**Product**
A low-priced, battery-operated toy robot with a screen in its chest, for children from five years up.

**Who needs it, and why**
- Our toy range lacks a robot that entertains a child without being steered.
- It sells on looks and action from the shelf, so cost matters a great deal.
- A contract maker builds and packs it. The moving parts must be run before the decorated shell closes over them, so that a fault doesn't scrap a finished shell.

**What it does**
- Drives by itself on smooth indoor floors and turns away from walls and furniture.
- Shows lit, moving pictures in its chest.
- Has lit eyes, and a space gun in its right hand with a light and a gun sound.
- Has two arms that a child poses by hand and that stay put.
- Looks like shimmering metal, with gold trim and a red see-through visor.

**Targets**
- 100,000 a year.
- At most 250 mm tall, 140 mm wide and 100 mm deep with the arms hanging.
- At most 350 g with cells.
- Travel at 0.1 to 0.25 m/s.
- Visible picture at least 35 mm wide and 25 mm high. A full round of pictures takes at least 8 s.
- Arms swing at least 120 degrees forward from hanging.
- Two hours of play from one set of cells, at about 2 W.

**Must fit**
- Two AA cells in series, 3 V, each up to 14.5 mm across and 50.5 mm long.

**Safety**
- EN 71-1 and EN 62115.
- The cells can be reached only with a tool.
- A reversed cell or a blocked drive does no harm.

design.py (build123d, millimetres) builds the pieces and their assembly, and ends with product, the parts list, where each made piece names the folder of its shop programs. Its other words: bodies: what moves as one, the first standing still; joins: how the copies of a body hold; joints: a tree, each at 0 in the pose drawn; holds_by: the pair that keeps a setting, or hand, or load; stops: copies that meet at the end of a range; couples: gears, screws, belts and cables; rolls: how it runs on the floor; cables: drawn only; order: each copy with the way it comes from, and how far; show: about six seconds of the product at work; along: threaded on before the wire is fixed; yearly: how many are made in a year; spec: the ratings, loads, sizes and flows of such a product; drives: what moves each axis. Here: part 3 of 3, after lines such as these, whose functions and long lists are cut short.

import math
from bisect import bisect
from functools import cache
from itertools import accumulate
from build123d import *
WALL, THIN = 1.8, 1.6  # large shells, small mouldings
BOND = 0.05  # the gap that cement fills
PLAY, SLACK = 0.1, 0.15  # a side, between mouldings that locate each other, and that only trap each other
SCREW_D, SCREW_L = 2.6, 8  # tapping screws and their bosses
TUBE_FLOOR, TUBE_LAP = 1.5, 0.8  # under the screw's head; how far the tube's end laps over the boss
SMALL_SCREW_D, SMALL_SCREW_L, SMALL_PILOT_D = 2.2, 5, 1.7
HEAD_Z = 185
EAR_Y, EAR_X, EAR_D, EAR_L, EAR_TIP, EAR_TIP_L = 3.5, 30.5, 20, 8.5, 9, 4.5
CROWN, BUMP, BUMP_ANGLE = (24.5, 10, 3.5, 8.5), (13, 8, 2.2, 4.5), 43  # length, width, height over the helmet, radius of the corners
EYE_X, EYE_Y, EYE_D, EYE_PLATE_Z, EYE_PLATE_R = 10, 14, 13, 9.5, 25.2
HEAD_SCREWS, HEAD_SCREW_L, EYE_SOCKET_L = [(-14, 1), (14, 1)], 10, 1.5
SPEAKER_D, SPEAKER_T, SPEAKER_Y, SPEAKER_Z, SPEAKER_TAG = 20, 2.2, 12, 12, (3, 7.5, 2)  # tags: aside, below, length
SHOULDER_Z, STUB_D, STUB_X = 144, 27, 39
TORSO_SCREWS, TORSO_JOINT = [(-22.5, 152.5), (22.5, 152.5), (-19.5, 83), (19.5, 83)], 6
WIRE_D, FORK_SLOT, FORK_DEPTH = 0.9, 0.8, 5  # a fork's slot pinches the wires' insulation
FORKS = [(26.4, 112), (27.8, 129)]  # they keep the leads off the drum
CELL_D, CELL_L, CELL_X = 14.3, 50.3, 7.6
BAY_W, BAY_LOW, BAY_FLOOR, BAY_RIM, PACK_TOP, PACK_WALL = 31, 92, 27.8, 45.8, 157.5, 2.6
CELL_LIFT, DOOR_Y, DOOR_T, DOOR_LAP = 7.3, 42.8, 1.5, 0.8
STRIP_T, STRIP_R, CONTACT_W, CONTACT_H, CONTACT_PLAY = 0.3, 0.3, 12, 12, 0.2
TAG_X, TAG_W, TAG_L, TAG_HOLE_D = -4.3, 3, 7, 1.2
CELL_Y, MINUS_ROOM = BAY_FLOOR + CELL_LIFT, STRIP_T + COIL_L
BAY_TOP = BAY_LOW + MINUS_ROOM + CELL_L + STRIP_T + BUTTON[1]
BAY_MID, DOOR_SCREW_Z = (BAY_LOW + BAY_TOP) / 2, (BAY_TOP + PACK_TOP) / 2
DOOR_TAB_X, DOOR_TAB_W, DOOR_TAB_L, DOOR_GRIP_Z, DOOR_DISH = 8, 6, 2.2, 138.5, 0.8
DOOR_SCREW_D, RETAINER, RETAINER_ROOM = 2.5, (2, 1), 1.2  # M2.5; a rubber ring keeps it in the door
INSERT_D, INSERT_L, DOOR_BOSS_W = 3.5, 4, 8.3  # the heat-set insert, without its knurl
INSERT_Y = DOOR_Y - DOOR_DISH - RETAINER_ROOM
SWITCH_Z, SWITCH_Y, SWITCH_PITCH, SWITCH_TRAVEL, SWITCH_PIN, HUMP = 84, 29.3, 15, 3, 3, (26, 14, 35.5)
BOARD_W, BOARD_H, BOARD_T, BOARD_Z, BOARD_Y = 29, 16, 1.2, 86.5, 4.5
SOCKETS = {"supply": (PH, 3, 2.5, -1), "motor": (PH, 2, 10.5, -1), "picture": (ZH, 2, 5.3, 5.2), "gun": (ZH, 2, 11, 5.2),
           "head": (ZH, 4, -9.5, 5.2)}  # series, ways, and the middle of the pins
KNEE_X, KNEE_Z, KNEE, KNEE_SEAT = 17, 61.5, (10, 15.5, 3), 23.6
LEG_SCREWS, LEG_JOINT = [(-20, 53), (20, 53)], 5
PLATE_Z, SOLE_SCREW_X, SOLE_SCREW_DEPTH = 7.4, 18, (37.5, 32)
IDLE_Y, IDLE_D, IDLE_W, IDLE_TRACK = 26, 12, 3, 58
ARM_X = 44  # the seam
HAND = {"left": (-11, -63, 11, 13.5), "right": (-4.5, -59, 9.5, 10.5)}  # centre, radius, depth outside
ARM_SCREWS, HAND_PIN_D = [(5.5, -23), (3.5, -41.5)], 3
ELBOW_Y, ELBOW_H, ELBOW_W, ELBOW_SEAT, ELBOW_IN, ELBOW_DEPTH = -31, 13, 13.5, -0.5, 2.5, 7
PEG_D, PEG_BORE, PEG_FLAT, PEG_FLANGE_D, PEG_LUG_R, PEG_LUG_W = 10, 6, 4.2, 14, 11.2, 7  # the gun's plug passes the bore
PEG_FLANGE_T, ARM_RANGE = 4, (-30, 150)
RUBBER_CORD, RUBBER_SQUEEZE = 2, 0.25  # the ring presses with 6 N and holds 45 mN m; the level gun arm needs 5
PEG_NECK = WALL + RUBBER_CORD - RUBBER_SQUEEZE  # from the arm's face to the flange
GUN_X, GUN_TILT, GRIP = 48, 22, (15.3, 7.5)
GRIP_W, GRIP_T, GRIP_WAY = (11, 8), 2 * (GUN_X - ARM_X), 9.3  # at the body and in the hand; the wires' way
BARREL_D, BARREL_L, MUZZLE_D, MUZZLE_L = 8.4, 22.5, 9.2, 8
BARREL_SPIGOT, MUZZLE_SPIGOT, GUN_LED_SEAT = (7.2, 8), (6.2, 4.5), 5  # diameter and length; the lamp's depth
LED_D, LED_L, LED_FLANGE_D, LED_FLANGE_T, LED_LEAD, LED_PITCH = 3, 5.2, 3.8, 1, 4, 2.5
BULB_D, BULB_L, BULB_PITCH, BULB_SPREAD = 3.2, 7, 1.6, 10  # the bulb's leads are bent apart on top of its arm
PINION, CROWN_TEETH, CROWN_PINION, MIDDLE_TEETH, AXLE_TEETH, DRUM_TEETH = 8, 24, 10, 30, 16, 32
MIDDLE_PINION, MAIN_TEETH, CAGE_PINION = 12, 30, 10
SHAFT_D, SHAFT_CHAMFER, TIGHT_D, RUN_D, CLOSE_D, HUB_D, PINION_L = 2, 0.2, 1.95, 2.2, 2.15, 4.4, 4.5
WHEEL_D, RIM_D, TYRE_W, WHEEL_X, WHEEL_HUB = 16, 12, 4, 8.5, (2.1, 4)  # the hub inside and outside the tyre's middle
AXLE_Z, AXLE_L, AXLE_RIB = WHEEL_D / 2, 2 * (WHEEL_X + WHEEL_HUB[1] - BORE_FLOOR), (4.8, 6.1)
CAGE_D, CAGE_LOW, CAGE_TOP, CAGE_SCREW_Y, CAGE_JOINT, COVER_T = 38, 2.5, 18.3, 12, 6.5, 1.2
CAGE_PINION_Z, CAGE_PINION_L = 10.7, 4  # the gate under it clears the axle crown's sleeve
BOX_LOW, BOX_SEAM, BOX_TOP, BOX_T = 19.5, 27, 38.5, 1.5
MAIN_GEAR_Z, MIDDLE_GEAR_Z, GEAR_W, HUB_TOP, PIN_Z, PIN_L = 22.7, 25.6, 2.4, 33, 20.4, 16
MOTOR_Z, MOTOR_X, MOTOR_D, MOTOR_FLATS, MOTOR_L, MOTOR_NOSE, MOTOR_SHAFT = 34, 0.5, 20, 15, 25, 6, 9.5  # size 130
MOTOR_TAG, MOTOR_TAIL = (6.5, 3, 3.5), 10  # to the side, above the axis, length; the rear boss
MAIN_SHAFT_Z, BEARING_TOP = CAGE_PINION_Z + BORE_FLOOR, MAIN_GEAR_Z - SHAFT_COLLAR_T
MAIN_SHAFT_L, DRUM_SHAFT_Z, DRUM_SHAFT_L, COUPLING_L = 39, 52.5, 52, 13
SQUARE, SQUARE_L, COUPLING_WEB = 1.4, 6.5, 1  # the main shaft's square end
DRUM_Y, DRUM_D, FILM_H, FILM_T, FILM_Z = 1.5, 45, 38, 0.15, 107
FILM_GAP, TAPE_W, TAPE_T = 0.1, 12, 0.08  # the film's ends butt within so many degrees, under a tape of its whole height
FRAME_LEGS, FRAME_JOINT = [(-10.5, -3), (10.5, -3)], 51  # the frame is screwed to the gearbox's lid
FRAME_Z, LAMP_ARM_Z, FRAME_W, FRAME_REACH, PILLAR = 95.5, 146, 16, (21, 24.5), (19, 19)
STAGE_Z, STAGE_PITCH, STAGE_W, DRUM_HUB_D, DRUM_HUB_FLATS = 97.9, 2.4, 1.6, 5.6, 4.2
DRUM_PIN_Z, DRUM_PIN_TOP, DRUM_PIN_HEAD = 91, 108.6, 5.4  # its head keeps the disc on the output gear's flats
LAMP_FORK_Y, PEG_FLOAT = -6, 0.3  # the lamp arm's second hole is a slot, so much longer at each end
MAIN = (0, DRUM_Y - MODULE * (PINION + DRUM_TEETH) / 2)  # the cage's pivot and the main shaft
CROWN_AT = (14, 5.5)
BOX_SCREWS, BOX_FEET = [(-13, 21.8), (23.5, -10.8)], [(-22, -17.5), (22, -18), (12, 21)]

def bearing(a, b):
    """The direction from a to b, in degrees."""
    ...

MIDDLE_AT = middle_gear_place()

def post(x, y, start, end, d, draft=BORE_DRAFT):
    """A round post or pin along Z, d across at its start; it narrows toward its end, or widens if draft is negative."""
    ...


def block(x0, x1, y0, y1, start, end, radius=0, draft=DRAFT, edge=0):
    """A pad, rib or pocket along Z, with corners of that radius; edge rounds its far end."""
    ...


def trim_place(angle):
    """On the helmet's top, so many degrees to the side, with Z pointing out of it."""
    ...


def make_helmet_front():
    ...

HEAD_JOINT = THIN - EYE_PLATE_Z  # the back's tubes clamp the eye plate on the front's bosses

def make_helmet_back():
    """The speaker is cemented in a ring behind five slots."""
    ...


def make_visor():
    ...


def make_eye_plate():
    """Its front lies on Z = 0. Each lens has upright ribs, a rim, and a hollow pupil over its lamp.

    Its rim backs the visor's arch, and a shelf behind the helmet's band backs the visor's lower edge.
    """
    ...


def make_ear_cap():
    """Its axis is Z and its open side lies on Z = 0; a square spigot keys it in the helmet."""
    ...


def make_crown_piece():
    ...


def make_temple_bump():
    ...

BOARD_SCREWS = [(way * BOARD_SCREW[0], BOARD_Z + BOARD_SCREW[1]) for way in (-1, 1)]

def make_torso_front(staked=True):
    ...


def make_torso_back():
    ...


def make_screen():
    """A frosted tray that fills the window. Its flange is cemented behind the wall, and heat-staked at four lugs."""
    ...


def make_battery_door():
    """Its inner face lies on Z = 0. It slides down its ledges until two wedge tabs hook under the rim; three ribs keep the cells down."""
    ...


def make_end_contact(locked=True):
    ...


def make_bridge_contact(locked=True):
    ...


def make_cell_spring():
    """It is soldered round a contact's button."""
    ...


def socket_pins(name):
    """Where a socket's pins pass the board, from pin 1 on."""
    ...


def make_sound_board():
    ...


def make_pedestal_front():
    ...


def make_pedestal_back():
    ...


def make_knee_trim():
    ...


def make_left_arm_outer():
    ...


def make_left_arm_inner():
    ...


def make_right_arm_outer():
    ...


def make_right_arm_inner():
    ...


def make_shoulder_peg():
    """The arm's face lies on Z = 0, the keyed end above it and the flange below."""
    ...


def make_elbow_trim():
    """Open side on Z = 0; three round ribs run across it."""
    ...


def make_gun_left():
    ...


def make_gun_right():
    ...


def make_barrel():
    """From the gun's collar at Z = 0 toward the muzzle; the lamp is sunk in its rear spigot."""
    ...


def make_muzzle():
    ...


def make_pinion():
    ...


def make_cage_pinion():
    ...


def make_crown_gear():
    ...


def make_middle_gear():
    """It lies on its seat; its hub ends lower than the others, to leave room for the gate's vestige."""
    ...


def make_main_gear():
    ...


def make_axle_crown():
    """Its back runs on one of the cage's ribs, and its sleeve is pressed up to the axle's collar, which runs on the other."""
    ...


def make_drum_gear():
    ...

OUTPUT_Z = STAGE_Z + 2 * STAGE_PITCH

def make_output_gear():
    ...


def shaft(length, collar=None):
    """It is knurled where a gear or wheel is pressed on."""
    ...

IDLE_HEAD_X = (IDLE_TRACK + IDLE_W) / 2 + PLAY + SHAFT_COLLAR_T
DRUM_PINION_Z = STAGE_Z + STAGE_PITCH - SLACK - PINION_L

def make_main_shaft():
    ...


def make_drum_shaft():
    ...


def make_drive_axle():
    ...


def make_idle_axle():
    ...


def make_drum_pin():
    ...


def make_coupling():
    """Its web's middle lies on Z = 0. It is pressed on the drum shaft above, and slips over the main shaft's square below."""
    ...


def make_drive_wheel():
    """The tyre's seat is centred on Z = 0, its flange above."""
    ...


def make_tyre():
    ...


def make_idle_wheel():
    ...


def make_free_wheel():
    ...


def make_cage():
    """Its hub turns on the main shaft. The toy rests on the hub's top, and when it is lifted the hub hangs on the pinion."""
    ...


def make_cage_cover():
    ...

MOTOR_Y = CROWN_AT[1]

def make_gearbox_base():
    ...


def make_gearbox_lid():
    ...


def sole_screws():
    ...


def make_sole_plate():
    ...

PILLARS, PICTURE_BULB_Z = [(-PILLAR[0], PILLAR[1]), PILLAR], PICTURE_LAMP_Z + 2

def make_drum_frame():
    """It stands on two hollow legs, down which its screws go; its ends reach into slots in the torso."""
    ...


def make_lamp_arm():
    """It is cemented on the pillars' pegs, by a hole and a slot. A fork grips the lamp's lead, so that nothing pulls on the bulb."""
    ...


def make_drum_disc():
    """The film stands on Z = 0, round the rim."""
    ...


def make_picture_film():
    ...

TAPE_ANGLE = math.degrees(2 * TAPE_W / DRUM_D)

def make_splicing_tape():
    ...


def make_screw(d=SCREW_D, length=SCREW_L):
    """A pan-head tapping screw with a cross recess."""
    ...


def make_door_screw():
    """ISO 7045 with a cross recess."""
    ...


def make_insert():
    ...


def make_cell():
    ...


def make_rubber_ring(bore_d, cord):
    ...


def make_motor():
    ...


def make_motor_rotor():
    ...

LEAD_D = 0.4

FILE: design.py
def make_capacitor():
    """A ceramic disc whose leads are spread to the motor's tags, on which they end at Z = 0."""
    side, high = MOTOR_TAG[0], 2.4
    with BuildPart() as part:
        with Locations((0, 0, high + 1.2)):
            Cylinder(2.2, 1.8, rotation=(90, 0, 0))
        with Locations((0, 0, high)):
            Cylinder(LEAD_D / 2, 2 * side + 0.6, rotation=(0, 90, 0))
        add([post(x, 0, 0, high, LEAD_D - 0.05, 0) for x in (-side, side)])
    return part.part


FUSE_PITCH, FUSE_LEAD, SWITCH_PIN_W = 5, 8.7, 1.4
FUSE_SPREAD = BAY_LOW - SWITCH_Z - SWITCH_PIN_W / 2 - LEAD_D


def make_fuse():
    """Its legs are spread to the plus contact's tag and to the switch's pin."""
    with BuildPart() as fuse:
        Cylinder(3.4, 2.6)
        fillet(fuse.edges().filter_by(GeomType.CIRCLE), 0.8)
        for way in (-1, 1):
            near, far = way * FUSE_PITCH / 2, way * FUSE_SPREAD / 2
            with BuildLine() as leg:
                FilletPolyline((near, 0), (near, 3), (far, 4.5), (far, FUSE_LEAD), radius=0.8)
            with BuildSketch(Plane.XZ):
                with Locations((near, 0)):
                    Circle(LEAD_D / 2)
            sweep(path=leg.line)
    return fuse.part


def make_speaker():
    """Its face lies on Z = 0, its magnet and tags below."""
    side, below, length = SPEAKER_TAG
    with BuildPart() as speaker:
        add([post(0, 0, 0, -SPEAKER_T, SPEAKER_D, 0), post(0, 0, -SPEAKER_T, -2 * SPEAKER_T, 11, 0)])
        add(post(0, 0, 0, -0.8, SPEAKER_D - 3, 60), mode=Mode.SUBTRACT)
        with Locations((-side, -below, -SPEAKER_T - length / 2), (side, -below, -SPEAKER_T - length / 2)):
            Box(1.5, 0.3, length)
    return speaker.part


def socket_shape(name, low, high, inset=0):
    """A connector's outline about the middle of its pins, between two heights."""
    (pitch, margin, before, behind, *_), ways, *_ = SOCKETS[name]
    half = (ways - 1) * pitch / 2 + margin - inset
    return block(-half, half, inset - behind, before - inset, low, high, draft=0)


def plug_nose(name, grip=0):
    """The part of a plug that is in its socket, with the rib that keys it."""
    (_, _, _, behind, height, *_), *_ = SOCKETS[name]
    return [socket_shape(name, 1, height, 0.5 - grip), block(-0.6, 0.6, -behind, 0, 2, height, draft=0)]


def make_socket(name):
    (pitch, *_, height, _, _), ways, *_ = SOCKETS[name]
    with BuildPart() as socket:
        add(socket_shape(name, 0, height))
        add(plug_nose(name), mode=Mode.SUBTRACT)
        with GridLocations(pitch, 0, ways, 1):
            Cylinder(0.25, BOARD_T + 1.5, align=(Align.CENTER, Align.CENTER, Align.MAX))
    return socket.part


def make_plug(name):
    (*_, height, mated, _), *_ = SOCKETS[name]
    with BuildPart() as plug:
        add([*plug_nose(name, 0.01), socket_shape(name, height, mated)])
    return plug.part


def make_bulb():
    """Its base lies on Z = 0; its leads rise through the arm's tube and are bent apart on top of it."""
    bend = PICTURE_BULB_Z - LAMP_ARM_Z - THIN - LEAD_D / 2 - 0.02
    with BuildPart() as bulb:
        Cylinder(BULB_D / 2, BULB_L, align=(Align.CENTER, Align.CENTER, Align.MIN))
        fillet(bulb.edges().group_by(Axis.Z)[-1], BULB_D / 2 - 0.1)
        for way in (-1, 1):
            with BuildLine() as lead:
                FilletPolyline((way * BULB_PITCH / 2, 0, 0), (way * BULB_PITCH / 2, 0, bend), (way * BULB_SPREAD / 2, 0, bend), radius=0.6)
            with BuildSketch():
                with Locations((way * BULB_PITCH / 2, 0)):
                    Circle(LEAD_D / 2)
            sweep(path=lead.line)
    return bulb.part


def make_led():
    with BuildPart() as led:
        Cylinder(LED_D / 2, LED_L, align=(Align.CENTER, Align.CENTER, Align.MIN))
        fillet(led.edges().group_by(Axis.Z)[-1], LED_D / 2 - 0.1)
        add(post(0, 0, 0, LED_FLANGE_T, LED_FLANGE_D, 0))
        with GridLocations(LED_PITCH, 0, 2, 1):
            Box(0.5, 0.5, LED_LEAD, align=(Align.CENTER, Align.CENTER, Align.MAX))
    return led.part


SWITCH_FLANGE, SWITCH_H, SWITCH_PIN_L, KNOB = 0.4, 5, 3, 3


def make_switch():
    """A slide switch; its flange's face lies on Z = 0."""
    with BuildPart() as case:
        add([block(-9.7, 9.7, -2.85, 2.85, 0, -SWITCH_FLANGE, 1, 0), block(-5.2, 5.2, -2.85, 2.85, 0, -SWITCH_H, draft=0)])
        with Locations((0, 0, -SWITCH_H - SWITCH_PIN_L / 2)), GridLocations(SWITCH_PIN, 0, 3, 1):
            Box(0.5, SWITCH_PIN_W, SWITCH_PIN_L)
        with Locations((-SWITCH_PITCH / 2, 0), (SWITCH_PITCH / 2, 0)):
            Hole(SMALL_SCREW_D / 2 + 0.1)
        Box(KNOB + SWITCH_TRAVEL, KNOB + PLAY, 4, mode=Mode.SUBTRACT)
    return case.part


def make_switch_slider():
    with BuildPart() as knob:
        add(block(-KNOB / 2, KNOB / 2, -KNOB / 2, KNOB / 2, -1.95, 8.5, draft=0, edge=0.4))
    return knob.part


# ======== Where the pieces stand

FACING_FRONT = Plane.XZ.location
FACING_LEFT = Plane((0, 0, 0), x_dir=(0, 1, 0), z_dir=(1, 0, 0)).location  # toward +x, the robot's left
ABOUT = Rot(0, 180, 0)  # a half shell's partner faces the other way
FACING_BACK = FACING_FRONT * ABOUT
HEAD = Pos(0, 0, HEAD_Z) * FACING_FRONT
LEFT_ARM, RIGHT_ARM = (Pos(x, 0, SHOULDER_Z) * FACING_LEFT for x in (ARM_X, -ARM_X))
GUN_AT = Pos(-GUN_X, 0, SHOULDER_Z) * FACING_LEFT * Pos(*HAND["right"][:2]) * Rot(0, 0, -GUN_TILT) * Pos(-GRIP[0], -GRIP[1])
BARREL_AT = GUN_AT * Rot(90, 0, 0)
GUN_LED_Z, EYE_LED_Z = -GUN_LED_SEAT - LED_FLANGE_T, EYE_PLATE_Z - THIN - EYE_SOCKET_L - LED_FLANGE_T
MOTOR_AT = Pos(MOTOR_X, MOTOR_Y, MOTOR_Z) * FACING_LEFT
AXLE_AT = Pos(*MAIN, AXLE_Z) * FACING_LEFT
IDLE_AT = Pos(0, IDLE_Y, IDLE_D / 2) * FACING_LEFT
SWITCH_AT = FACING_BACK * Pos(0, SWITCH_Z, SWITCH_Y)
UPSIDE_DOWN = Rot(180, 0, 0)
ELBOW_X = ARM_X - ELBOW_IN + ELBOW_W / 2
TAG_END = BAY_FLOOR - TAG_L
FUSE_AT = FACING_FRONT * Pos(SWITCH_PIN + FUSE_LEAD - 0.7, BAY_LOW - (LEAD_D + FUSE_SPREAD) / 2, -TAG_END - 1.5) * Rot(0, 0, 90)
BOARD_AT = FACING_BACK * Pos(0, BOARD_Z, BOARD_Y)
SOCKET_AT = {name: BOARD_AT * Pos(x, y, BOARD_T) for name, (*_, x, y) in SOCKETS.items()}
SPEAKER_AT = HEAD * ABOUT * Pos(0, SPEAKER_Y, SPEAKER_Z)


def meshed(angle, teeth, other_teeth, way):
    """The angle at which a gear's teeth fit those of the one that drives it, which lies against the direction way."""
    return way + 180 - (180 - (way - angle) * teeth) / other_teeth


MIDDLE_TURN = meshed(0, CROWN_PINION, MIDDLE_TEETH, bearing(CROWN_AT, MIDDLE_AT))
MAIN_TURN = meshed(MIDDLE_TURN, MIDDLE_PINION, MAIN_TEETH, bearing(MIDDLE_AT, MAIN))
FIRST_TURN = meshed(0, PINION, DRUM_TEETH, 90)
SECOND_TURN = meshed(FIRST_TURN, PINION, DRUM_TEETH, -90)
OUTPUT_TURN = meshed(SECOND_TURN, PINION, DRUM_TEETH, 90)

if __name__ == "__main__":
    screw, long_screw, small_screw = make_screw(), make_screw(length=HEAD_SCREW_L), make_screw(SMALL_SCREW_D, SMALL_SCREW_L)
    ear_cap, bump, led, knee, elbow = make_ear_cap(), make_temple_bump(), make_led(), make_knee_trim(), make_elbow_trim()
    peg, ring = make_shoulder_peg(), make_rubber_ring(PEG_D, RUBBER_CORD)
    pinion, drum_gear, tyre = make_pinion(), make_drum_gear(), make_tyre()
    drive_wheel, gear_pin, end_contact, cell, spring = make_drive_wheel(), shaft(PIN_L), make_end_contact(), make_cell(), make_cell_spring()
    shoulders = [Pos(STUB_X, 0, SHOULDER_Z) * FACING_LEFT * Rot(0, 0, ARM_RANGE[0]),
                 Pos(-STUB_X, 0, SHOULDER_Z) * FACING_LEFT * Rot(0, 0, ARM_RANGE[0]) * ABOUT]
    assembly = Compound(children=[
        FACING_FRONT * make_torso_front(),  # Torso front-1
        FACING_BACK * make_torso_back(),  # Torso back-1
        FACING_FRONT * make_screen(),  # Screen-1
        *[FACING_BACK * Pos(x, y, TUBE_FLOOR - TORSO_JOINT) * screw for x, y in TORSO_SCREWS],  # Torso screw
        FACING_BACK * Pos(0, 0, DOOR_Y) * make_battery_door(),  # Battery door-1
        FACING_BACK * Pos(0, DOOR_SCREW_Z, DOOR_Y + DOOR_T - DOOR_DISH) * make_door_screw(),  # Door screw-1
        FACING_BACK * Pos(0, DOOR_SCREW_Z, INSERT_Y + RETAINER_ROOM / 2) * make_rubber_ring(*RETAINER),  # Screw retainer-1
        FACING_BACK * Pos(0, DOOR_SCREW_Z, INSERT_Y) * make_insert(),  # Door insert-1
        *[Pos(x, CELL_Y, BAY_LOW) * end_contact for x in (-CELL_X, CELL_X)],  # End contact

        Pos(0, CELL_Y, BAY_TOP) * ABOUT * make_bridge_contact(),  # Bridge contact-1
        Pos(-CELL_X, CELL_Y, BAY_LOW + STRIP_T) * spring,  # Cell spring-1
        Pos(CELL_X, CELL_Y, BAY_TOP - STRIP_T) * UPSIDE_DOWN * spring,  # Cell spring-2
        Pos(-CELL_X, CELL_Y, BAY_LOW + MINUS_ROOM) * cell,  # Cell-1
        Pos(CELL_X, CELL_Y, BAY_TOP - MINUS_ROOM) * UPSIDE_DOWN * cell,  # Cell-2
        FUSE_AT * make_fuse(),  # Fuse-1
        SWITCH_AT * make_switch(),  # Switch-1
        SWITCH_AT * Pos(SWITCH_TRAVEL / 2, 0) * make_switch_slider(),  # Switch slider-1
        *[SWITCH_AT * Pos(x, 0, -SWITCH_FLANGE) * UPSIDE_DOWN * small_screw for x in (-SWITCH_PITCH / 2, SWITCH_PITCH / 2)],  # Switch screw
        BOARD_AT * make_sound_board(),  # Sound board-1
        *[FACING_BACK * Pos(x, y, BOARD_Y + BOARD_T) * small_screw for x, y in BOARD_SCREWS],  # Board screw
        SOCKET_AT["supply"] * make_socket("supply"),  # Supply socket-1
        SOCKET_AT["supply"] * make_plug("supply"),  # Supply plug-1
        SOCKET_AT["motor"] * make_socket("motor"),  # Power socket-1
        SOCKET_AT["motor"] * make_plug("motor"),  # Power plug-1
        *[SOCKET_AT[name] * make_socket(name) for name in ("picture", "gun")],  # Lamp socket
        *[SOCKET_AT[name] * make_plug(name) for name in ("picture", "gun")],  # Lamp plug
        SOCKET_AT["head"] * make_socket("head"),  # Head socket-1
        SOCKET_AT["head"] * make_plug("head"),  # Head plug-1
        SPEAKER_AT * make_speaker(),  # Speaker-1
        HEAD * make_helmet_front(),  # Helmet front-1
        HEAD * ABOUT * make_helmet_back(),  # Helmet back-1
        HEAD * make_visor(),  # Visor-1
        HEAD * Pos(0, 0, EYE_PLATE_Z) * make_eye_plate(),  # Eye plate-1
        *[HEAD * Pos(x, EYE_Y, EYE_LED_Z) * Rot(0, 0, 90) * led for x in (-EYE_X, EYE_X)],  # Eye lamp
        *[HEAD * ABOUT * Pos(x, y, HEAD_JOINT + TUBE_FLOOR) * long_screw for x, y in HEAD_SCREWS],  # Helmet screw
        *[Pos(0, 0, HEAD_Z + EAR_Y) * FACING_LEFT * turn * Pos(0, 0, EAR_X) * ear_cap for turn in (Rot(), ABOUT)],  # Ear cap
        HEAD * trim_place(0) * make_crown_piece(),  # Crown piece-1
        *[HEAD * trim_place(angle) * bump for angle in (-BUMP_ANGLE, BUMP_ANGLE)],  # Temple bump
        LEFT_ARM * make_left_arm_outer(),  # Left arm outer-1
        LEFT_ARM * ABOUT * make_left_arm_inner(),  # Left arm inner-1
        RIGHT_ARM * ABOUT * make_right_arm_outer(),  # Right arm outer-1
        RIGHT_ARM * make_right_arm_inner(),  # Right arm inner-1
        *[LEFT_ARM * Pos(x, y) * ABOUT * Pos(0, 0, TUBE_FLOOR) * screw for x, y in ARM_SCREWS],  # Arm screw
        *[RIGHT_ARM * Pos(x, y, TUBE_FLOOR) * screw for x, y in ARM_SCREWS],  # Arm screw
        *[Pos(x, ELBOW_SEAT - BOND, SHOULDER_Z + ELBOW_Y) * FACING_FRONT * elbow for x in (ELBOW_X, -ELBOW_X)],  # Elbow trim
        *[place * peg for place in shoulders],  # Shoulder peg
        *[place * Pos(0, 0, -(WALL + PEG_NECK) / 2) * ring for place in shoulders],  # Friction ring
        GUN_AT * make_gun_left(),  # Gun left-1
        GUN_AT * ABOUT * make_gun_right(),  # Gun right-1
        BARREL_AT * make_barrel(),  # Barrel-1
        BARREL_AT * Pos(0, 0, BARREL_L) * make_muzzle(),  # Muzzle-1
        BARREL_AT * Pos(0, 0, GUN_LED_Z) * Rot(0, 0, 90) * led,  # Gun lamp-1
        FACING_FRONT * make_pedestal_front(),  # Pedestal front-1
        FACING_BACK * make_pedestal_back(),  # Pedestal back-1
        *[FACING_FRONT * Pos(x, KNEE_Z, KNEE_SEAT) * knee for x in (-KNEE_X, KNEE_X)],  # Knee trim
        *[FACING_BACK * Pos(x, y, TUBE_FLOOR - LEG_JOINT) * screw for x, y in LEG_SCREWS],  # Pedestal screw
        Pos() * make_sole_plate(),  # Sole plate-1
        *[Pos(x, y, PLATE_Z) * UPSIDE_DOWN * screw for x, y in sole_screws()],  # Sole screw
        IDLE_AT * Pos(0, 0, -IDLE_HEAD_X) * make_idle_axle(),  # Idle axle-1
        IDLE_AT * Pos(0, 0, IDLE_TRACK / 2) * make_idle_wheel(),  # Idle wheel-1
        IDLE_AT * ABOUT * Pos(0, 0, IDLE_TRACK / 2) * make_free_wheel(),  # Free wheel-1
        Pos() * make_gearbox_base(),  # Gearbox base-1
        Pos() * make_gearbox_lid(),  # Gearbox lid-1
        *[Pos(x, y, BOX_SEAM + TUBE_LAP + TUBE_FLOOR) * screw for x, y in BOX_SCREWS],  # Lid screw
        *[Pos(x, y, BOX_LOW + BOX_T) * screw for x, y in BOX_FEET],  # Gearbox screw
        *[Pos(x, y, PIN_Z) * gear_pin for x, y in (CROWN_AT, MIDDLE_AT)],  # Gear pin
        MOTOR_AT * make_motor(),  # Motor-1
        MOTOR_AT * make_motor_rotor(),  # Motor rotor-1
        Pos(MOTOR_X - MOTOR_L - 3.1, MOTOR_Y, MOTOR_Z + MOTOR_TAG[1] + 0.15) * Rot(0, 0, 90) * make_capacitor(),  # Capacitor-1
        MOTOR_AT * Pos(0, 0, MOTOR_SHAFT - PINION_L) * pinion,  # Pinion-1
        Pos(*CROWN_AT) * make_crown_gear(),  # Crown gear-1
        Pos(*MIDDLE_AT) * Rot(0, 0, MIDDLE_TURN) * make_middle_gear(),  # Middle gear-1
        Pos(*MAIN) * Rot(0, 0, MAIN_TURN) * make_main_gear(),  # Main gear-1
        Pos(*MAIN, MAIN_SHAFT_Z) * make_main_shaft(),  # Main shaft-1
        Pos(*MAIN, CAGE_PINION_Z) * make_cage_pinion(),  # Cage pinion-1
        Pos(*MAIN) * make_cage(),  # Cage-1
        Pos(*MAIN) * make_cage_cover(),  # Cage cover-1
        *[Pos(MAIN[0], MAIN[1] + y, CAGE_JOINT - TUBE_FLOOR) * UPSIDE_DOWN * screw for y in (-CAGE_SCREW_Y, CAGE_SCREW_Y)],  # Cage screw
        AXLE_AT * Pos(0, 0, -AXLE_L / 2) * make_drive_axle(),  # Drive axle-1
        AXLE_AT * make_axle_crown(),  # Axle crown-1
        *[AXLE_AT * turn * Pos(0, 0, WHEEL_X) * drive_wheel for turn in (ABOUT, Rot())],  # Drive wheel
        *[AXLE_AT * Pos(0, 0, x) * tyre for x in (-WHEEL_X, WHEEL_X)],  # Tyre
        Pos(*MAIN, DRUM_SHAFT_Z - COUPLING_WEB / 2) * make_coupling(),  # Coupling-1
        Pos(*MAIN, DRUM_SHAFT_Z) * make_drum_shaft(),  # Drum shaft-1
        Pos(*MAIN, DRUM_PINION_Z) * pinion,  # Pinion-2
        Pos() * make_drum_frame(),  # Drum frame-1
        *[Pos(x, y, FRAME_JOINT + TUBE_FLOOR) * screw for x, y in FRAME_LEGS],  # Frame screw
        Pos(0, DRUM_Y, STAGE_Z) * Rot(0, 0, FIRST_TURN) * drum_gear,  # Drum gear-1
        Pos(*MAIN, STAGE_Z + STAGE_PITCH) * Rot(0, 0, SECOND_TURN) * drum_gear,  # Drum gear-2
        Pos(0, DRUM_Y, OUTPUT_Z) * Rot(0, 0, OUTPUT_TURN) * make_output_gear(),  # Output gear-1
        Pos(0, DRUM_Y, FILM_Z) * Rot(0, 0, OUTPUT_TURN) * make_drum_disc(),  # Drum disc-1
        Pos(0, DRUM_Y, FILM_Z) * Rot(0, 0, 90) * make_picture_film(),  # Picture film-1
        Pos(0, DRUM_Y, FILM_Z) * Rot(0, 0, 90 - TAPE_ANGLE / 2) * make_splicing_tape(),  # Splicing tape-1
        Pos(0, DRUM_Y, DRUM_PIN_Z) * make_drum_pin(),  # Drum pin-1
        Pos() * make_lamp_arm(),  # Lamp arm-1
        Pos(0, DRUM_Y, PICTURE_BULB_Z) * UPSIDE_DOWN * make_bulb(),  # Picture lamp-1
    ])


# ======== The product


def copies(name, count, first=1):
    return [f"{name}-{k}" for k in range(first, first + count)]


def made(material, finish, *names):
    return {name: {"folder": name.lower().replace(" ", "_"), "material": material, "finish": finish} for name in names}


def set_after(pieces):
    return {name: {**piece, "set": True} for name, piece in pieces.items()}


def hinge(name, on, at, axis, **more):
    return {"name": name, "type": "hinge", "on": on, "moves": name, "at": list(at), "axis": axis, **more}


def gears(follower, driver, ratio, *between, **more):
    return {"follows": follower, "drive": driver, "ratio": ratio, "between": list(between), **more}


def put(names, way=None, travel=30, **more):
    return {"put": [names] if isinstance(names, str) else names, **({"from": list(way), "travel": travel} if way else {}), **more}


def group(name, *steps):
    return {"group": name, "steps": list(steps)}


def wire(colour, *points):
    """A 28 AWG lead through points (x, y, z), which are on the frame unless a body is named after them."""
    spots, bodies = [Vector(*p[:3]) for p in points], [p[3] if len(p) > 3 else "frame" for p in points]
    ways = [(b - a).normalized() for a, b in zip(spots, spots[1:])]
    ways = [ways[0], *((a + b).normalized() for a, b in zip(ways, ways[1:])), ways[-1]]
    through = [[body, [round(v, 2) for v in spot], [round(v, 2) for v in way]] for body, spot, way in zip(bodies, spots, ways)]
    return {"d": WIRE_D, "finish": f"{colour} plastic", "through": through}


def on_gun(x, y, z):
    return (*(GUN_AT * Pos(x, y, z)).position, "right arm")


def at_plug(name, pin):
    """Where the wire of a pin leaves its plug, and a point straight behind it."""
    (*_, mated, _), *_ = SOCKETS[name]
    return [tuple((BOARD_AT * Pos(*socket_pins(name)[pin - 1], BOARD_T + mated + out)).position) for out in (0, 2)]


def fork_y(k):
    """Where the k-th wire from the floor of a fork's slot lies."""
    return PLAY + (k + 0.5) * WIRE_D - FORK_DEPTH


def past_drum(way, k):
    """From behind the board up through the forks on one side."""
    y = fork_y(k)
    return [(way * 17, y + 16.5, 92), (way * 23, y + 9.5, 94), (way * 25.5, y + 2.5, 102),
            *[(way * x, y, z + step) for x, z in FORKS for step in (-2, 2)]]


def over_drum(way, k):
    """From the forks inward, under a screw's boss."""
    y = fork_y(k)
    return [(way * 27.3, y - 1, 138), (way * 24.5, y - 6.2, 146), (way * 19, y - 6.7, 149.5), (way * 13, y - 6, 152.5)]


def head_lead(colour, pin, *end):
    k = pin - 1
    return wire(colour, *at_plug("head", pin), *past_drum(1, k), *over_drum(1, k),
                (6, fork_y(k) - 0.5, 154), (3, fork_y(k) + 2.5, 161), (2, fork_y(k) + 3, 176), *end)


def picture_lead(colour, pin):
    k, way = pin - 1, 3 - 2 * pin
    gripped = [(0, LAMP_FORK_Y + step, LAMP_ARM_Z + THIN + (k + 0.6) * WIRE_D) for step in (-2.5, 2)]
    return wire(colour, *at_plug("picture", pin), (-11, 16 + k, 92), *past_drum(-1, k), *over_drum(-1, k), (-4, -12, 150 + k), *gripped,
                (way * BULB_SPREAD / 2, DRUM_Y, LAMP_ARM_Z + THIN + LEAD_D))


def gun_lead(colour, pin):
    """It twists between the upper fork and the far end of the right shoulder's peg, and runs down the arm to the gun's lamp."""
    y = (pin - 1.5) * WIRE_D
    in_arm = ((-42, y, SHOULDER_Z), (-47.3 + y, y, 140), (-47.5 + y, -1, 130), (-47.5 + y, 0.5, 121), (-47.5 + y, 1.5, 113),
              (-47.5 + y, 0.5, 106), (-47.5 + y, -2, 101))
    return wire(colour, *at_plug("gun", pin), *past_drum(-1, pin + 1), (-27, y - 1, 138), (-27.8, y, 142.5), (-31.5, y, SHOULDER_Z),
                *[(*p, "right arm") for p in in_arm], on_gun(GRIP[0] - 4, GRIP[1] + 6, y), on_gun(GRIP[0] - 5.3, GRIP_WAY + 0.5, y),
                on_gun(5, GRIP_WAY, y), on_gun(0, LED_LEAD - GUN_LED_Z, (pin - 1.5) * LED_PITCH))


def supply_lead(colour, pin, *start):
    """It hangs in a loop in the waist, which is long enough to lay the back beside the toy."""
    k = (pin + 1) / 2 * WIRE_D
    loop = [(7 + k, 11, 79), (8 + k, 9.5, 68), (4, 9, 59 - k), (-k, 9.5, 68), (-1 - k, 10.5, 78), (-2 - k, 16.5, 81.5)]
    return wire(colour, *start, *loop, *reversed(at_plug("supply", pin)))


def motor_lead(colour, pin):
    x, way = 2 * pin - 12, 2 * pin - 3
    return wire(colour, *at_plug("motor", pin), (x, 17, 81.5), (x, 10.5, 78), (x, 7 + way, 70), (x - 1, 6 + 2 * way, 56),
                (-15, 6 + 3 * way, 46.5), (-24, MOTOR_Y + 5.5 * way, 45.5), (-28.5, MOTOR_Y + 6 * way, 42), motor_tag(way))


def eye_lead(side, way):
    return side * EYE_X, LED_LEAD - EYE_LED_Z, HEAD_Z + EYE_Y + way * LED_PITCH / 2


def speaker_tag(way):
    side, below, length = SPEAKER_TAG
    return tuple((SPEAKER_AT * Pos(way * side, -below, -SPEAKER_T - length)).position)


def motor_tag(way):
    return MOTOR_X - MOTOR_L - MOTOR_TAG[2], MOTOR_Y + way * MOTOR_TAG[0], MOTOR_Z + MOTOR_TAG[1]


MINUS_TAG, SWITCH_OUT = (TAG_X - CELL_X, TAG_END, BAY_LOW), (0, SWITCH_Y - SWITCH_H - SWITCH_PIN_L, SWITCH_Z)
RAINBOW, GOLD, BRIGHT, RED = "#465a78 chrome", "#d8bd62 chrome", "#e2dcb4 chrome", "#d01020 translucent plastic"
UP, DOWN, REAR, AHEAD, LEFT, RIGHT = (0, 0, 1), (0, 0, -1), (0, 1, 0), (0, -1, 0), (1, 0, 0), (-1, 0, 0)
MUZZLE_WAY = (0, -math.sin(math.radians(GUN_TILT)), -math.cos(math.radians(GUN_TILT)))
BUMP_WAY = (math.sin(math.radians(BUMP_ANGLE)), 0, math.cos(math.radians(BUMP_ANGLE)))
BOX_RATIO = CROWN_TEETH / PINION * MIDDLE_TEETH / CROWN_PINION * MAIN_TEETH / MIDDLE_PINION
MOTOR_RPM, MOTOR_RATED, MOTOR_STALL, EFFICIENCY = 7000, 0.0008, 0.0025, 0.55  # N m
MOTOR_NAME = "DC motor size 130 with knurled shaft, 3 V 1.2 W, 7000 rpm"
SWITCH_NAME = "slide switch SPDT with mounting ears, 6 V 1.5 A"
FLASHER = {"bought": "self-flashing LED T-1, 3 V 0.06 W", "material": "acrylic", "finish": "clear", "grams": 0.15}
CONNECTORS = {"Supply": ("B3B-PH-K", "PHR-3", 1), "Power": ("B2B-PH-K", "PHR-2", 1), "Lamp": ("B2B-ZR", "ZHR-2", 2),
              "Head": ("B4B-ZR", "ZHR-4", 1)}  # socket, plug, copies
SOCKET_COPIES, PLUG_COPIES = ([copy for use, (*_, count) in CONNECTORS.items() for copy in copies(f"{use} {half}", count)]
                              for half in ("socket", "plug"))

product = {
    "name": "Robot",
    "yearly": 100000,
    "pieces": {
        # What is called chrome is vacuum metallising, under a lacquer that gives the rainbow or the gold
        **set_after(made("ABS", RAINBOW, "Torso front")),
        **made("ABS", RAINBOW, "Torso back", "Battery door", "Helmet front", "Helmet back",
               "Pedestal front", "Pedestal back", "Left arm outer", "Left arm inner", "Right arm outer", "Right arm inner"),
        **made("ABS", GOLD, "Ear cap", "Crown piece", "Temple bump", "Elbow trim", "Knee trim"),
        **made("ABS", BRIGHT, "Gun left", "Gun right", "Muzzle"),
        **made("PS", "#d01020 clear", "Visor"),
        **made("PS", RED, "Eye plate"),
        **made("PC", RED, "Barrel"),
        **made("PS", "#b4d2d4 translucent plastic", "Screen"),
        **made("HIPS", "black plastic", "Sole plate"),
        **made("ABS", "black plastic", "Shoulder peg"),
        **made("ABS", "#e6e0cc plastic", "Gearbox base", "Gearbox lid", "Drum frame", "Drum disc"),
        **made("PC", "white plastic", "Lamp arm"),
        **made("acetal (POM)", "white plastic", "Pinion", "Cage pinion", "Crown gear", "Middle gear", "Main gear", "Axle crown",
               "Drum gear", "Output gear", "Coupling"),
        **made("acetal (POM)", "black plastic", "Cage", "Cage cover"),
        **made("PP", "black plastic", "Drive wheel", "Free wheel", "Idle wheel"),
        **made("rubber NR", "black rubber", "Tyre"),
        **made("cold-heading steel C10C", "nickel", "Main shaft", "Drum shaft", "Drive axle", "Idle axle", "Drum pin"),
        **set_after(made("steel DC01", "nickel", "End contact", "Bridge contact")),
        **made("spring steel", "nickel", "Cell spring"),
        **made("FR4", "green plastic", "Sound board"),
        **made("PET", "clear", "Picture film"),
        **{f"{name} screw": {"bought": f"TAPPING {SCREW_D}x{SCREW_L}"}
           for name in ("Torso", "Arm", "Pedestal", "Sole", "Lid", "Gearbox", "Cage", "Frame")},
        "Helmet screw": {"bought": f"TAPPING {SCREW_D}x{HEAD_SCREW_L}"},
        "Door screw": {"bought": f"ISO7045 M{DOOR_SCREW_D}x{SCREW_L}"},
        "Door insert": {"bought": f"INSERT M{DOOR_SCREW_D}x{INSERT_L}"},
        "Screw retainer": {"bought": f"ORING {RETAINER[0]}x{RETAINER[1]}"},
        **{f"{name} screw": {"bought": f"TAPPING {SMALL_SCREW_D}x{SMALL_SCREW_L}"} for name in ("Switch", "Board")},
        "Gear pin": {"bought": f"ISO2338 {SHAFT_D}x{PIN_L}"},
        "Cell": {"bought": "CELL AA"},
        "Friction ring": {"bought": f"O-ring {PEG_D}x{RUBBER_CORD}, silicone 40 Shore A", "material": "silicone", "grams": 0.14},
        "Motor": {"bought": MOTOR_NAME, "material": "steel", "finish": "zinc steel", "grams": 16},
        "Motor rotor": {"bought": MOTOR_NAME, "material": "steel", "finish": "steel", "grams": 0.85},
        "Switch": {"bought": SWITCH_NAME, "material": "steel", "finish": "nickel", "grams": 0.9},
        "Switch slider": {"bought": SWITCH_NAME, "material": "PA6", "finish": "black plastic", "grams": 0.1},
        "Fuse": {"bought": "resettable PTC fuse 16 V 1.1 A", "finish": "#d8b030 plastic", "grams": 0.3},
        "Capacitor": {"bought": "ceramic disc capacitor 100 nF 50 V", "finish": "#c07838 plastic", "grams": 0.1},
        "Splicing tape": {"bought": f"self-adhesive PET tape {TAPE_W} mm", "material": "PET", "finish": "clear", "grams": 0.05},
        "Speaker": {"bought": f"mylar speaker {SPEAKER_D} mm, 32 ohm 0.25 W", "finish": "black plastic", "grams": 2.5},
        **{f"{use} {half}": {"bought": f"JST {number} {half}", "material": "PA6", "finish": "white plastic", "grams": 0.1}
           for use, numbers in CONNECTORS.items() for half, number in zip(("socket", "plug"), numbers)},
        "Eye lamp": FLASHER,
        "Gun lamp": FLASHER,
        "Picture lamp": {"bought": "lamp bulb T-1 with long leads, 3 V 0.45 W", "material": "glass", "finish": "clear", "grams": 0.2},
    },
    "bodies": {
        "frame": ["Torso front-1"],
        "left arm": ["Left arm outer-1", "Left arm inner-1", *copies("Arm screw", 2), "Elbow trim-1",
                     "Shoulder peg-1", "Friction ring-1"],
        "right arm": ["Right arm outer-1", "Right arm inner-1", *copies("Arm screw", 2, 3), "Elbow trim-2",
                      "Shoulder peg-2", "Friction ring-2", "Gun left-1", "Gun right-1", "Barrel-1", "Muzzle-1", "Gun lamp-1"],
        "switch": ["Switch slider-1"],
        "rotor": ["Motor rotor-1", "Pinion-1"],
        "crown gear": ["Crown gear-1"],
        "middle gear": ["Middle gear-1"],
        "main shaft": ["Main shaft-1", "Main gear-1", "Cage pinion-1", "Coupling-1", "Drum shaft-1", "Pinion-2"],
        "cage": ["Cage-1", "Cage cover-1", *copies("Cage screw", 2)],
        "drive wheel": ["Drive axle-1", "Axle crown-1", *copies("Drive wheel", 2), *copies("Tyre", 2)],
        "idle wheels": ["Idle axle-1", "Idle wheel-1"],
        "free wheel": ["Free wheel-1"],
        "first drum gear": ["Drum gear-1"],
        "second drum gear": ["Drum gear-2"],
        "drum": ["Output gear-1", "Drum disc-1", "Picture film-1", "Splicing tape-1"],
    },
    "joins": [
        *[[a, b, "glue"] for a, b in (
            ("Screen-1", "Torso front-1"), ("Visor-1", "Helmet front-1"), ("Crown piece-1", "Helmet front-1"),
            *[(c, "Helmet front-1") for c in copies("Temple bump", 2) + copies("Ear cap", 2)],
            *[(c, "Eye plate-1") for c in copies("Eye lamp", 2)], *[(c, "Pedestal front-1") for c in copies("Knee trim", 2)],
            ("Elbow trim-1", "Left arm outer-1"), ("Elbow trim-2", "Right arm outer-1"),
            ("Shoulder peg-1", "Left arm inner-1"), ("Shoulder peg-2", "Right arm inner-1"),
            ("Gun left-1", "Gun right-1"), ("Barrel-1", "Gun right-1"), ("Barrel-1", "Gun left-1"), ("Gun right-1", "Right arm outer-1"),
            ("Muzzle-1", "Barrel-1"), ("Gun lamp-1", "Barrel-1"), ("Speaker-1", "Helmet back-1"),
            ("Picture lamp-1", "Lamp arm-1"), ("Lamp arm-1", "Drum frame-1"), ("Picture film-1", "Drum disc-1"),
            ("Splicing tape-1", "Picture film-1"))],
        # The shafts are knurled at these seats. The tyres are stretched on, and the insert is sunk in hot
        *[[a, b, "press"] for a, b in (
            ("Pinion-1", "Motor rotor-1"), ("Cage pinion-1", "Main shaft-1"), ("Main gear-1", "Main shaft-1"),
            ("Coupling-1", "Drum shaft-1"), ("Pinion-2", "Drum shaft-1"), ("Idle wheel-1", "Idle axle-1"),
            *[(c, "Drive axle-1") for c in ("Axle crown-1", *copies("Drive wheel", 2))], *zip(copies("Tyre", 2), copies("Drive wheel", 2)),
            ("Drum pin-1", "Drum frame-1"), ("Door insert-1", "Torso back-1"), *zip(PLUG_COPIES, SOCKET_COPIES))],
        *[[a, b, "solder"] for a, b in (
            ("Capacitor-1", "Motor-1"), ("Fuse-1", "End contact-2"), ("Fuse-1", "Switch-1"), ("Cell spring-1", "End contact-1"),
            ("Cell spring-2", "Bridge contact-1"), *[(c, "Sound board-1") for c in SOCKET_COPIES])],
        ["Torso front-1", "Screen-1", "stake"],
        *[[c, "Torso back-1", "stake"] for c in (*copies("End contact", 2), "Bridge contact-1")],
    ],
    "joints": [
        hinge("left arm", "frame", (STUB_X, 0, SHOULDER_Z), RIGHT, range=ARM_RANGE, holds_by=["Friction ring-1", "Torso front-1"]),
        hinge("right arm", "frame", (-STUB_X, 0, SHOULDER_Z), RIGHT, range=ARM_RANGE, holds_by=["Friction ring-2", "Torso front-1"]),
        {"name": "switch", "type": "slide", "on": "frame", "moves": "switch", "at": [0, SWITCH_Y, SWITCH_Z], "axis": LEFT,
         "range": [0, SWITCH_TRAVEL], "holds_by": ["Switch slider-1", "Switch-1"]},
        hinge("main shaft", "frame", (*MAIN, HUB_TOP), UP),
        # The cage turns round the main shaft, and its two tyres on the floor hold it
        hinge("cage", "main shaft", (*MAIN, BOX_LOW), UP),
        hinge("drive wheel", "cage", (*MAIN, AXLE_Z), LEFT),
        hinge("idle wheels", "frame", (0, IDLE_Y, IDLE_D / 2), LEFT),
        hinge("free wheel", "frame", (-IDLE_TRACK / 2, IDLE_Y, IDLE_D / 2), LEFT),
        hinge("middle gear", "frame", (*MIDDLE_AT, MIDDLE_GEAR_Z), UP),
        hinge("crown gear", "frame", (*CROWN_AT, BOX_SEAM), UP),
        hinge("rotor", "frame", (MOTOR_X, MOTOR_Y, MOTOR_Z), LEFT),
        hinge("first drum gear", "frame", (0, DRUM_Y, STAGE_Z), UP),
        hinge("second drum gear", "frame", (*MAIN, STAGE_Z + STAGE_PITCH), UP),
        hinge("drum", "frame", (0, DRUM_Y, OUTPUT_Z), UP),
    ],
    "stops": [
        *[{"joint": arm, "at": end, "between": [peg, "Torso back-1"]}
          for arm, peg in zip(("left arm", "right arm"), copies("Shoulder peg", 2)) for end in ARM_RANGE],
        *[{"joint": "switch", "at": end, "between": ["Switch slider-1", "Switch-1"]} for end in (0, SWITCH_TRAVEL)],
    ],
    "couples": [
        gears("drive wheel", "cage", -CAGE_PINION / AXLE_TEETH, "Axle crown-1", "Cage pinion-1", planet=True),
        gears("middle gear", "main shaft", -MAIN_TEETH / MIDDLE_PINION, "Middle gear-1", "Main gear-1"),
        gears("crown gear", "middle gear", -MIDDLE_TEETH / CROWN_PINION, "Crown gear-1", "Middle gear-1"),
        gears("rotor", "crown gear", -CROWN_TEETH / PINION, "Pinion-1", "Crown gear-1"),
        gears("first drum gear", "main shaft", -PINION / DRUM_TEETH, "Drum gear-1", "Pinion-2"),
        gears("second drum gear", "first drum gear", -PINION / DRUM_TEETH, "Drum gear-2", "Drum gear-1"),
        gears("drum", "second drum gear", -PINION / DRUM_TEETH, "Output gear-1", "Drum gear-2"),
    ],
    "drives": [{"joint": "main shaft", "by": ["Motor-1", "Motor rotor-1"], "rated": round(MOTOR_RATED * BOX_RATIO * EFFICIENCY, 4),
                "peak": round(MOTOR_STALL * BOX_RATIO * EFFICIENCY, 4), "speed": round(MOTOR_RPM * 6 / BOX_RATIO), "brake": False}],
    "rolls": {"along": AHEAD, "driven_by": "drive wheel",
              "wheels": [["drive wheel", "Tyre-1"], ["idle wheels", "Idle wheel-1"], ["free wheel", "Free wheel-1"]]},
    # Supply: one rail of 3 V from two AA cells in series, 0.66 A in all, through the fuse (1.1 A) and the switch, which stops everything,
    # to the board's supply socket (PH of three ways, 2 A). Each load has a keyed plug on the board; only the two lamps' are alike.
    # Motor, 0.4 A: through a PTC of its own (holds 0.5 A, trips at 1.0 A, stall is 1.25 A), and down through the waist.
    # Eye lamps, 0.02 A each, and speaker, 0.05 A from the sound chip's transistor: one lead of four wires, up the left side and the neck.
    "cables": [
        supply_lead("red", 1, SWITCH_OUT, (2, 18, 83.5)),
        supply_lead("black", 3, MINUS_TAG, (-9, 19, 90.5), (-1, 19, 88.5), (6, 17, 85)),
        motor_lead("red", 1),
        motor_lead("black", 2),
        picture_lead("red", 1),
        picture_lead("black", 2),
        gun_lead("red", 1),
        gun_lead("black", 2),
        head_lead("red", 1, (4, 1, 192), (7.5, 2, 199), eye_lead(1, 1)),
        head_lead("black", 2, (5, 2, 190), (8.5, 2, 196), eye_lead(1, -1)),
        head_lead("yellow", 3, (-1, 2, 184), speaker_tag(1)),
        head_lead("yellow", 4, (2.5, 2.5, 184), speaker_tag(-1)),
        wire("red", eye_lead(1, 1), (7, 2, 202), (0, 3.5, 203), (-7, 2, 202), eye_lead(-1, 1)),
        wire("black", eye_lead(1, -1), (6, 3, 196), (0, 4, 195), (-6, 3, 196), eye_lead(-1, -1)),
    ],
    "order": [
        *[group(f"drive wheel {k}", put(f"Drive wheel-{k}"), put(f"Tyre-{k}", way, 8)) for k, way in ((1, LEFT), (2, RIGHT))],
        group("axle", put("Drive axle-1"), put("Axle crown-1", RIGHT, 25), put("@drive wheel 1", RIGHT, 12), put("@drive wheel 2", LEFT, 12)),
        group("main shaft", put("Main shaft-1"), put("Main gear-1", UP, 32)),

        group("motor", put(["Motor-1", "Motor rotor-1"]), put("Pinion-1", LEFT, 8), put("Capacitor-1", UP, 10)),
        group("gearbox", put("Gearbox base-1"), put(copies("Gear pin", 2), UP, 20), put("@main shaft", UP), put("Cage-1", DOWN, 15),
              put("Cage pinion-1", DOWN, 15), put("Middle gear-1", UP), put("Crown gear-1", UP),
              put("@motor", UP), put("Gearbox lid-1", UP), put(copies("Lid screw", 2), UP, 35),
              put("@axle", DOWN, 20), put("Cage cover-1", DOWN, 10), put(copies("Cage screw", 2), DOWN, 15)),
        group("idle axle", put("Idle axle-1"), put("Free wheel-1", LEFT, 70)),
        group("drum shaft", put("Drum shaft-1"), put("Pinion-2", UP, 12)),
        group("drum frame", put("Drum frame-1"), put("@drum shaft", UP, 100), put("Coupling-1", DOWN, 12)),
        group("drum", put("Output gear-1"), put("Drum disc-1", UP, 8), put("Picture film-1", UP, 8), put("Splicing tape-1", REAR, 8)),
        group("lamp", put("Lamp arm-1"), put("Picture lamp-1", UP, 25)),
        # All that moves is built up on the sole plate in the open, and can be run before the shells go round it
        group("chassis", put("Sole plate-1"), put("@idle axle", RIGHT, 70), put("Idle wheel-1", LEFT, 15),
              put("@gearbox", UP), put(copies("Gearbox screw", 3), UP, 45), put("@drum frame", UP, 15), put(copies("Frame screw", 2), UP, 105),
              put("Drum gear-1", UP, 55), put("Drum gear-2", UP, 55), put("@drum", UP, 50), put("Drum pin-1", UP, 60), put("@lamp", UP)),
        group("shins", put("Pedestal front-1"), put(copies("Knee trim", 2), AHEAD)),
        group("pedestal", put("@chassis"), put("@shins", AHEAD, 50), put("Pedestal back-1", REAR, 50),
              put(copies("Pedestal screw", 2), REAR, 55), put(copies("Sole screw", 4), DOWN, 20)),
        group("speaker", put("Helmet back-1"), put("Speaker-1", AHEAD, 25)),
        group("eyes", put("Eye plate-1"), put(copies("Eye lamp", 2), REAR, 10)),
        group("head", put("Helmet front-1"), put("Visor-1", REAR), put("@eyes", REAR), put(copies("Ear cap", 2), REAR, 15),
              put("@speaker", REAR, 20), put(copies("Helmet screw", 2), REAR, 45), put("Crown piece-1", UP, 10),
              put("Temple bump-1", (-BUMP_WAY[0], *BUMP_WAY[1:]), 10), put("Temple bump-2", BUMP_WAY, 10)),
        group("barrel", put("Barrel-1"), put("Gun lamp-1", [-v for v in MUZZLE_WAY], 12), put("Muzzle-1", MUZZLE_WAY, 10)),
        group("gun", put("Gun right-1"), put("@barrel", LEFT, 10), put("Gun left-1", LEFT, 10)),
        group("right peg", put("Shoulder peg-2"), put("Friction ring-2", RIGHT, 10)),
        group("right arm", put("Right arm outer-1"), put("Elbow trim-2", AHEAD, 25), put("@gun", LEFT, 15),
              put("Right arm inner-1", LEFT, 10), put(copies("Arm screw", 2, 3), LEFT, 20), put("@right peg", LEFT, 10)),
        group("left peg", put("Shoulder peg-1"), put("Friction ring-1", LEFT, 10)),
        group("left arm", put("Left arm outer-1"), put("Left arm inner-1", RIGHT, 10), put(copies("Arm screw", 2), RIGHT, 20),
              put("Elbow trim-1", AHEAD, 25), put("@left peg", RIGHT, 10)),
        group("minus contact", put("End contact-1"), put("Cell spring-1", UP, 5)),
        group("bridge", put("Bridge contact-1"), put("Cell spring-2", DOWN, 5)),
        group("board", put("Sound board-1"), put(SOCKET_COPIES, REAR, 8)),
        group("back", put("Torso back-1"), put("Door insert-1", REAR, 12), put(["@minus contact", "End contact-2", "@bridge"], REAR),
              put(["Switch-1", "Switch slider-1"], AHEAD, 50), put(copies("Switch screw", 2), AHEAD, 45), put("Fuse-1", AHEAD, 35)),
        put("Torso front-1"), put("Screen-1", REAR, 35), put("@pedestal", REAR, 50), put("@head", REAR, 30),
        put(["@left arm", "@right arm"], REAR, 40), put("@board", REAR, 40), put(copies("Board screw", 2), REAR, 45),
        put(PLUG_COPIES, REAR, 35), put("@back", REAR, 50), put(copies("Torso screw", 4), REAR, 65),
        put(copies("Cell", 2), REAR, 22),
        put("Screw retainer-1", REAR, 10),  # it is slipped on the screw behind the door, and goes in with them
        put("Battery door-1", path=[[0, 0, 4], [0, 15, 0]], turn={"at": [0, DOOR_Y + 0.5, BAY_LOW - 0.5], "axis": RIGHT, "angle": 8}),
        put("Door screw-1", REAR, 12),
    ],
    "show": [
        {"move": {"switch": SWITCH_TRAVEL}, "seconds": 0.3},
        {"light": True, "seconds": 0.3},
        {"move": {"right arm": 95, "left arm": 40}, "seconds": 1},
        {"move": {"main shaft": 3240, "cage": -3240}, "seconds": 1.9, "steady": True},
        {"move": {"main shaft": 3600}, "seconds": 1},
        {"move": {"main shaft": 6120, "cage": -5760}, "seconds": 1.5, "steady": True},
    ],
    "spec": {"size": [126, 89, 220], "grams": 300, "volts": 3, "watts": 2, "run_hours": 2},
}
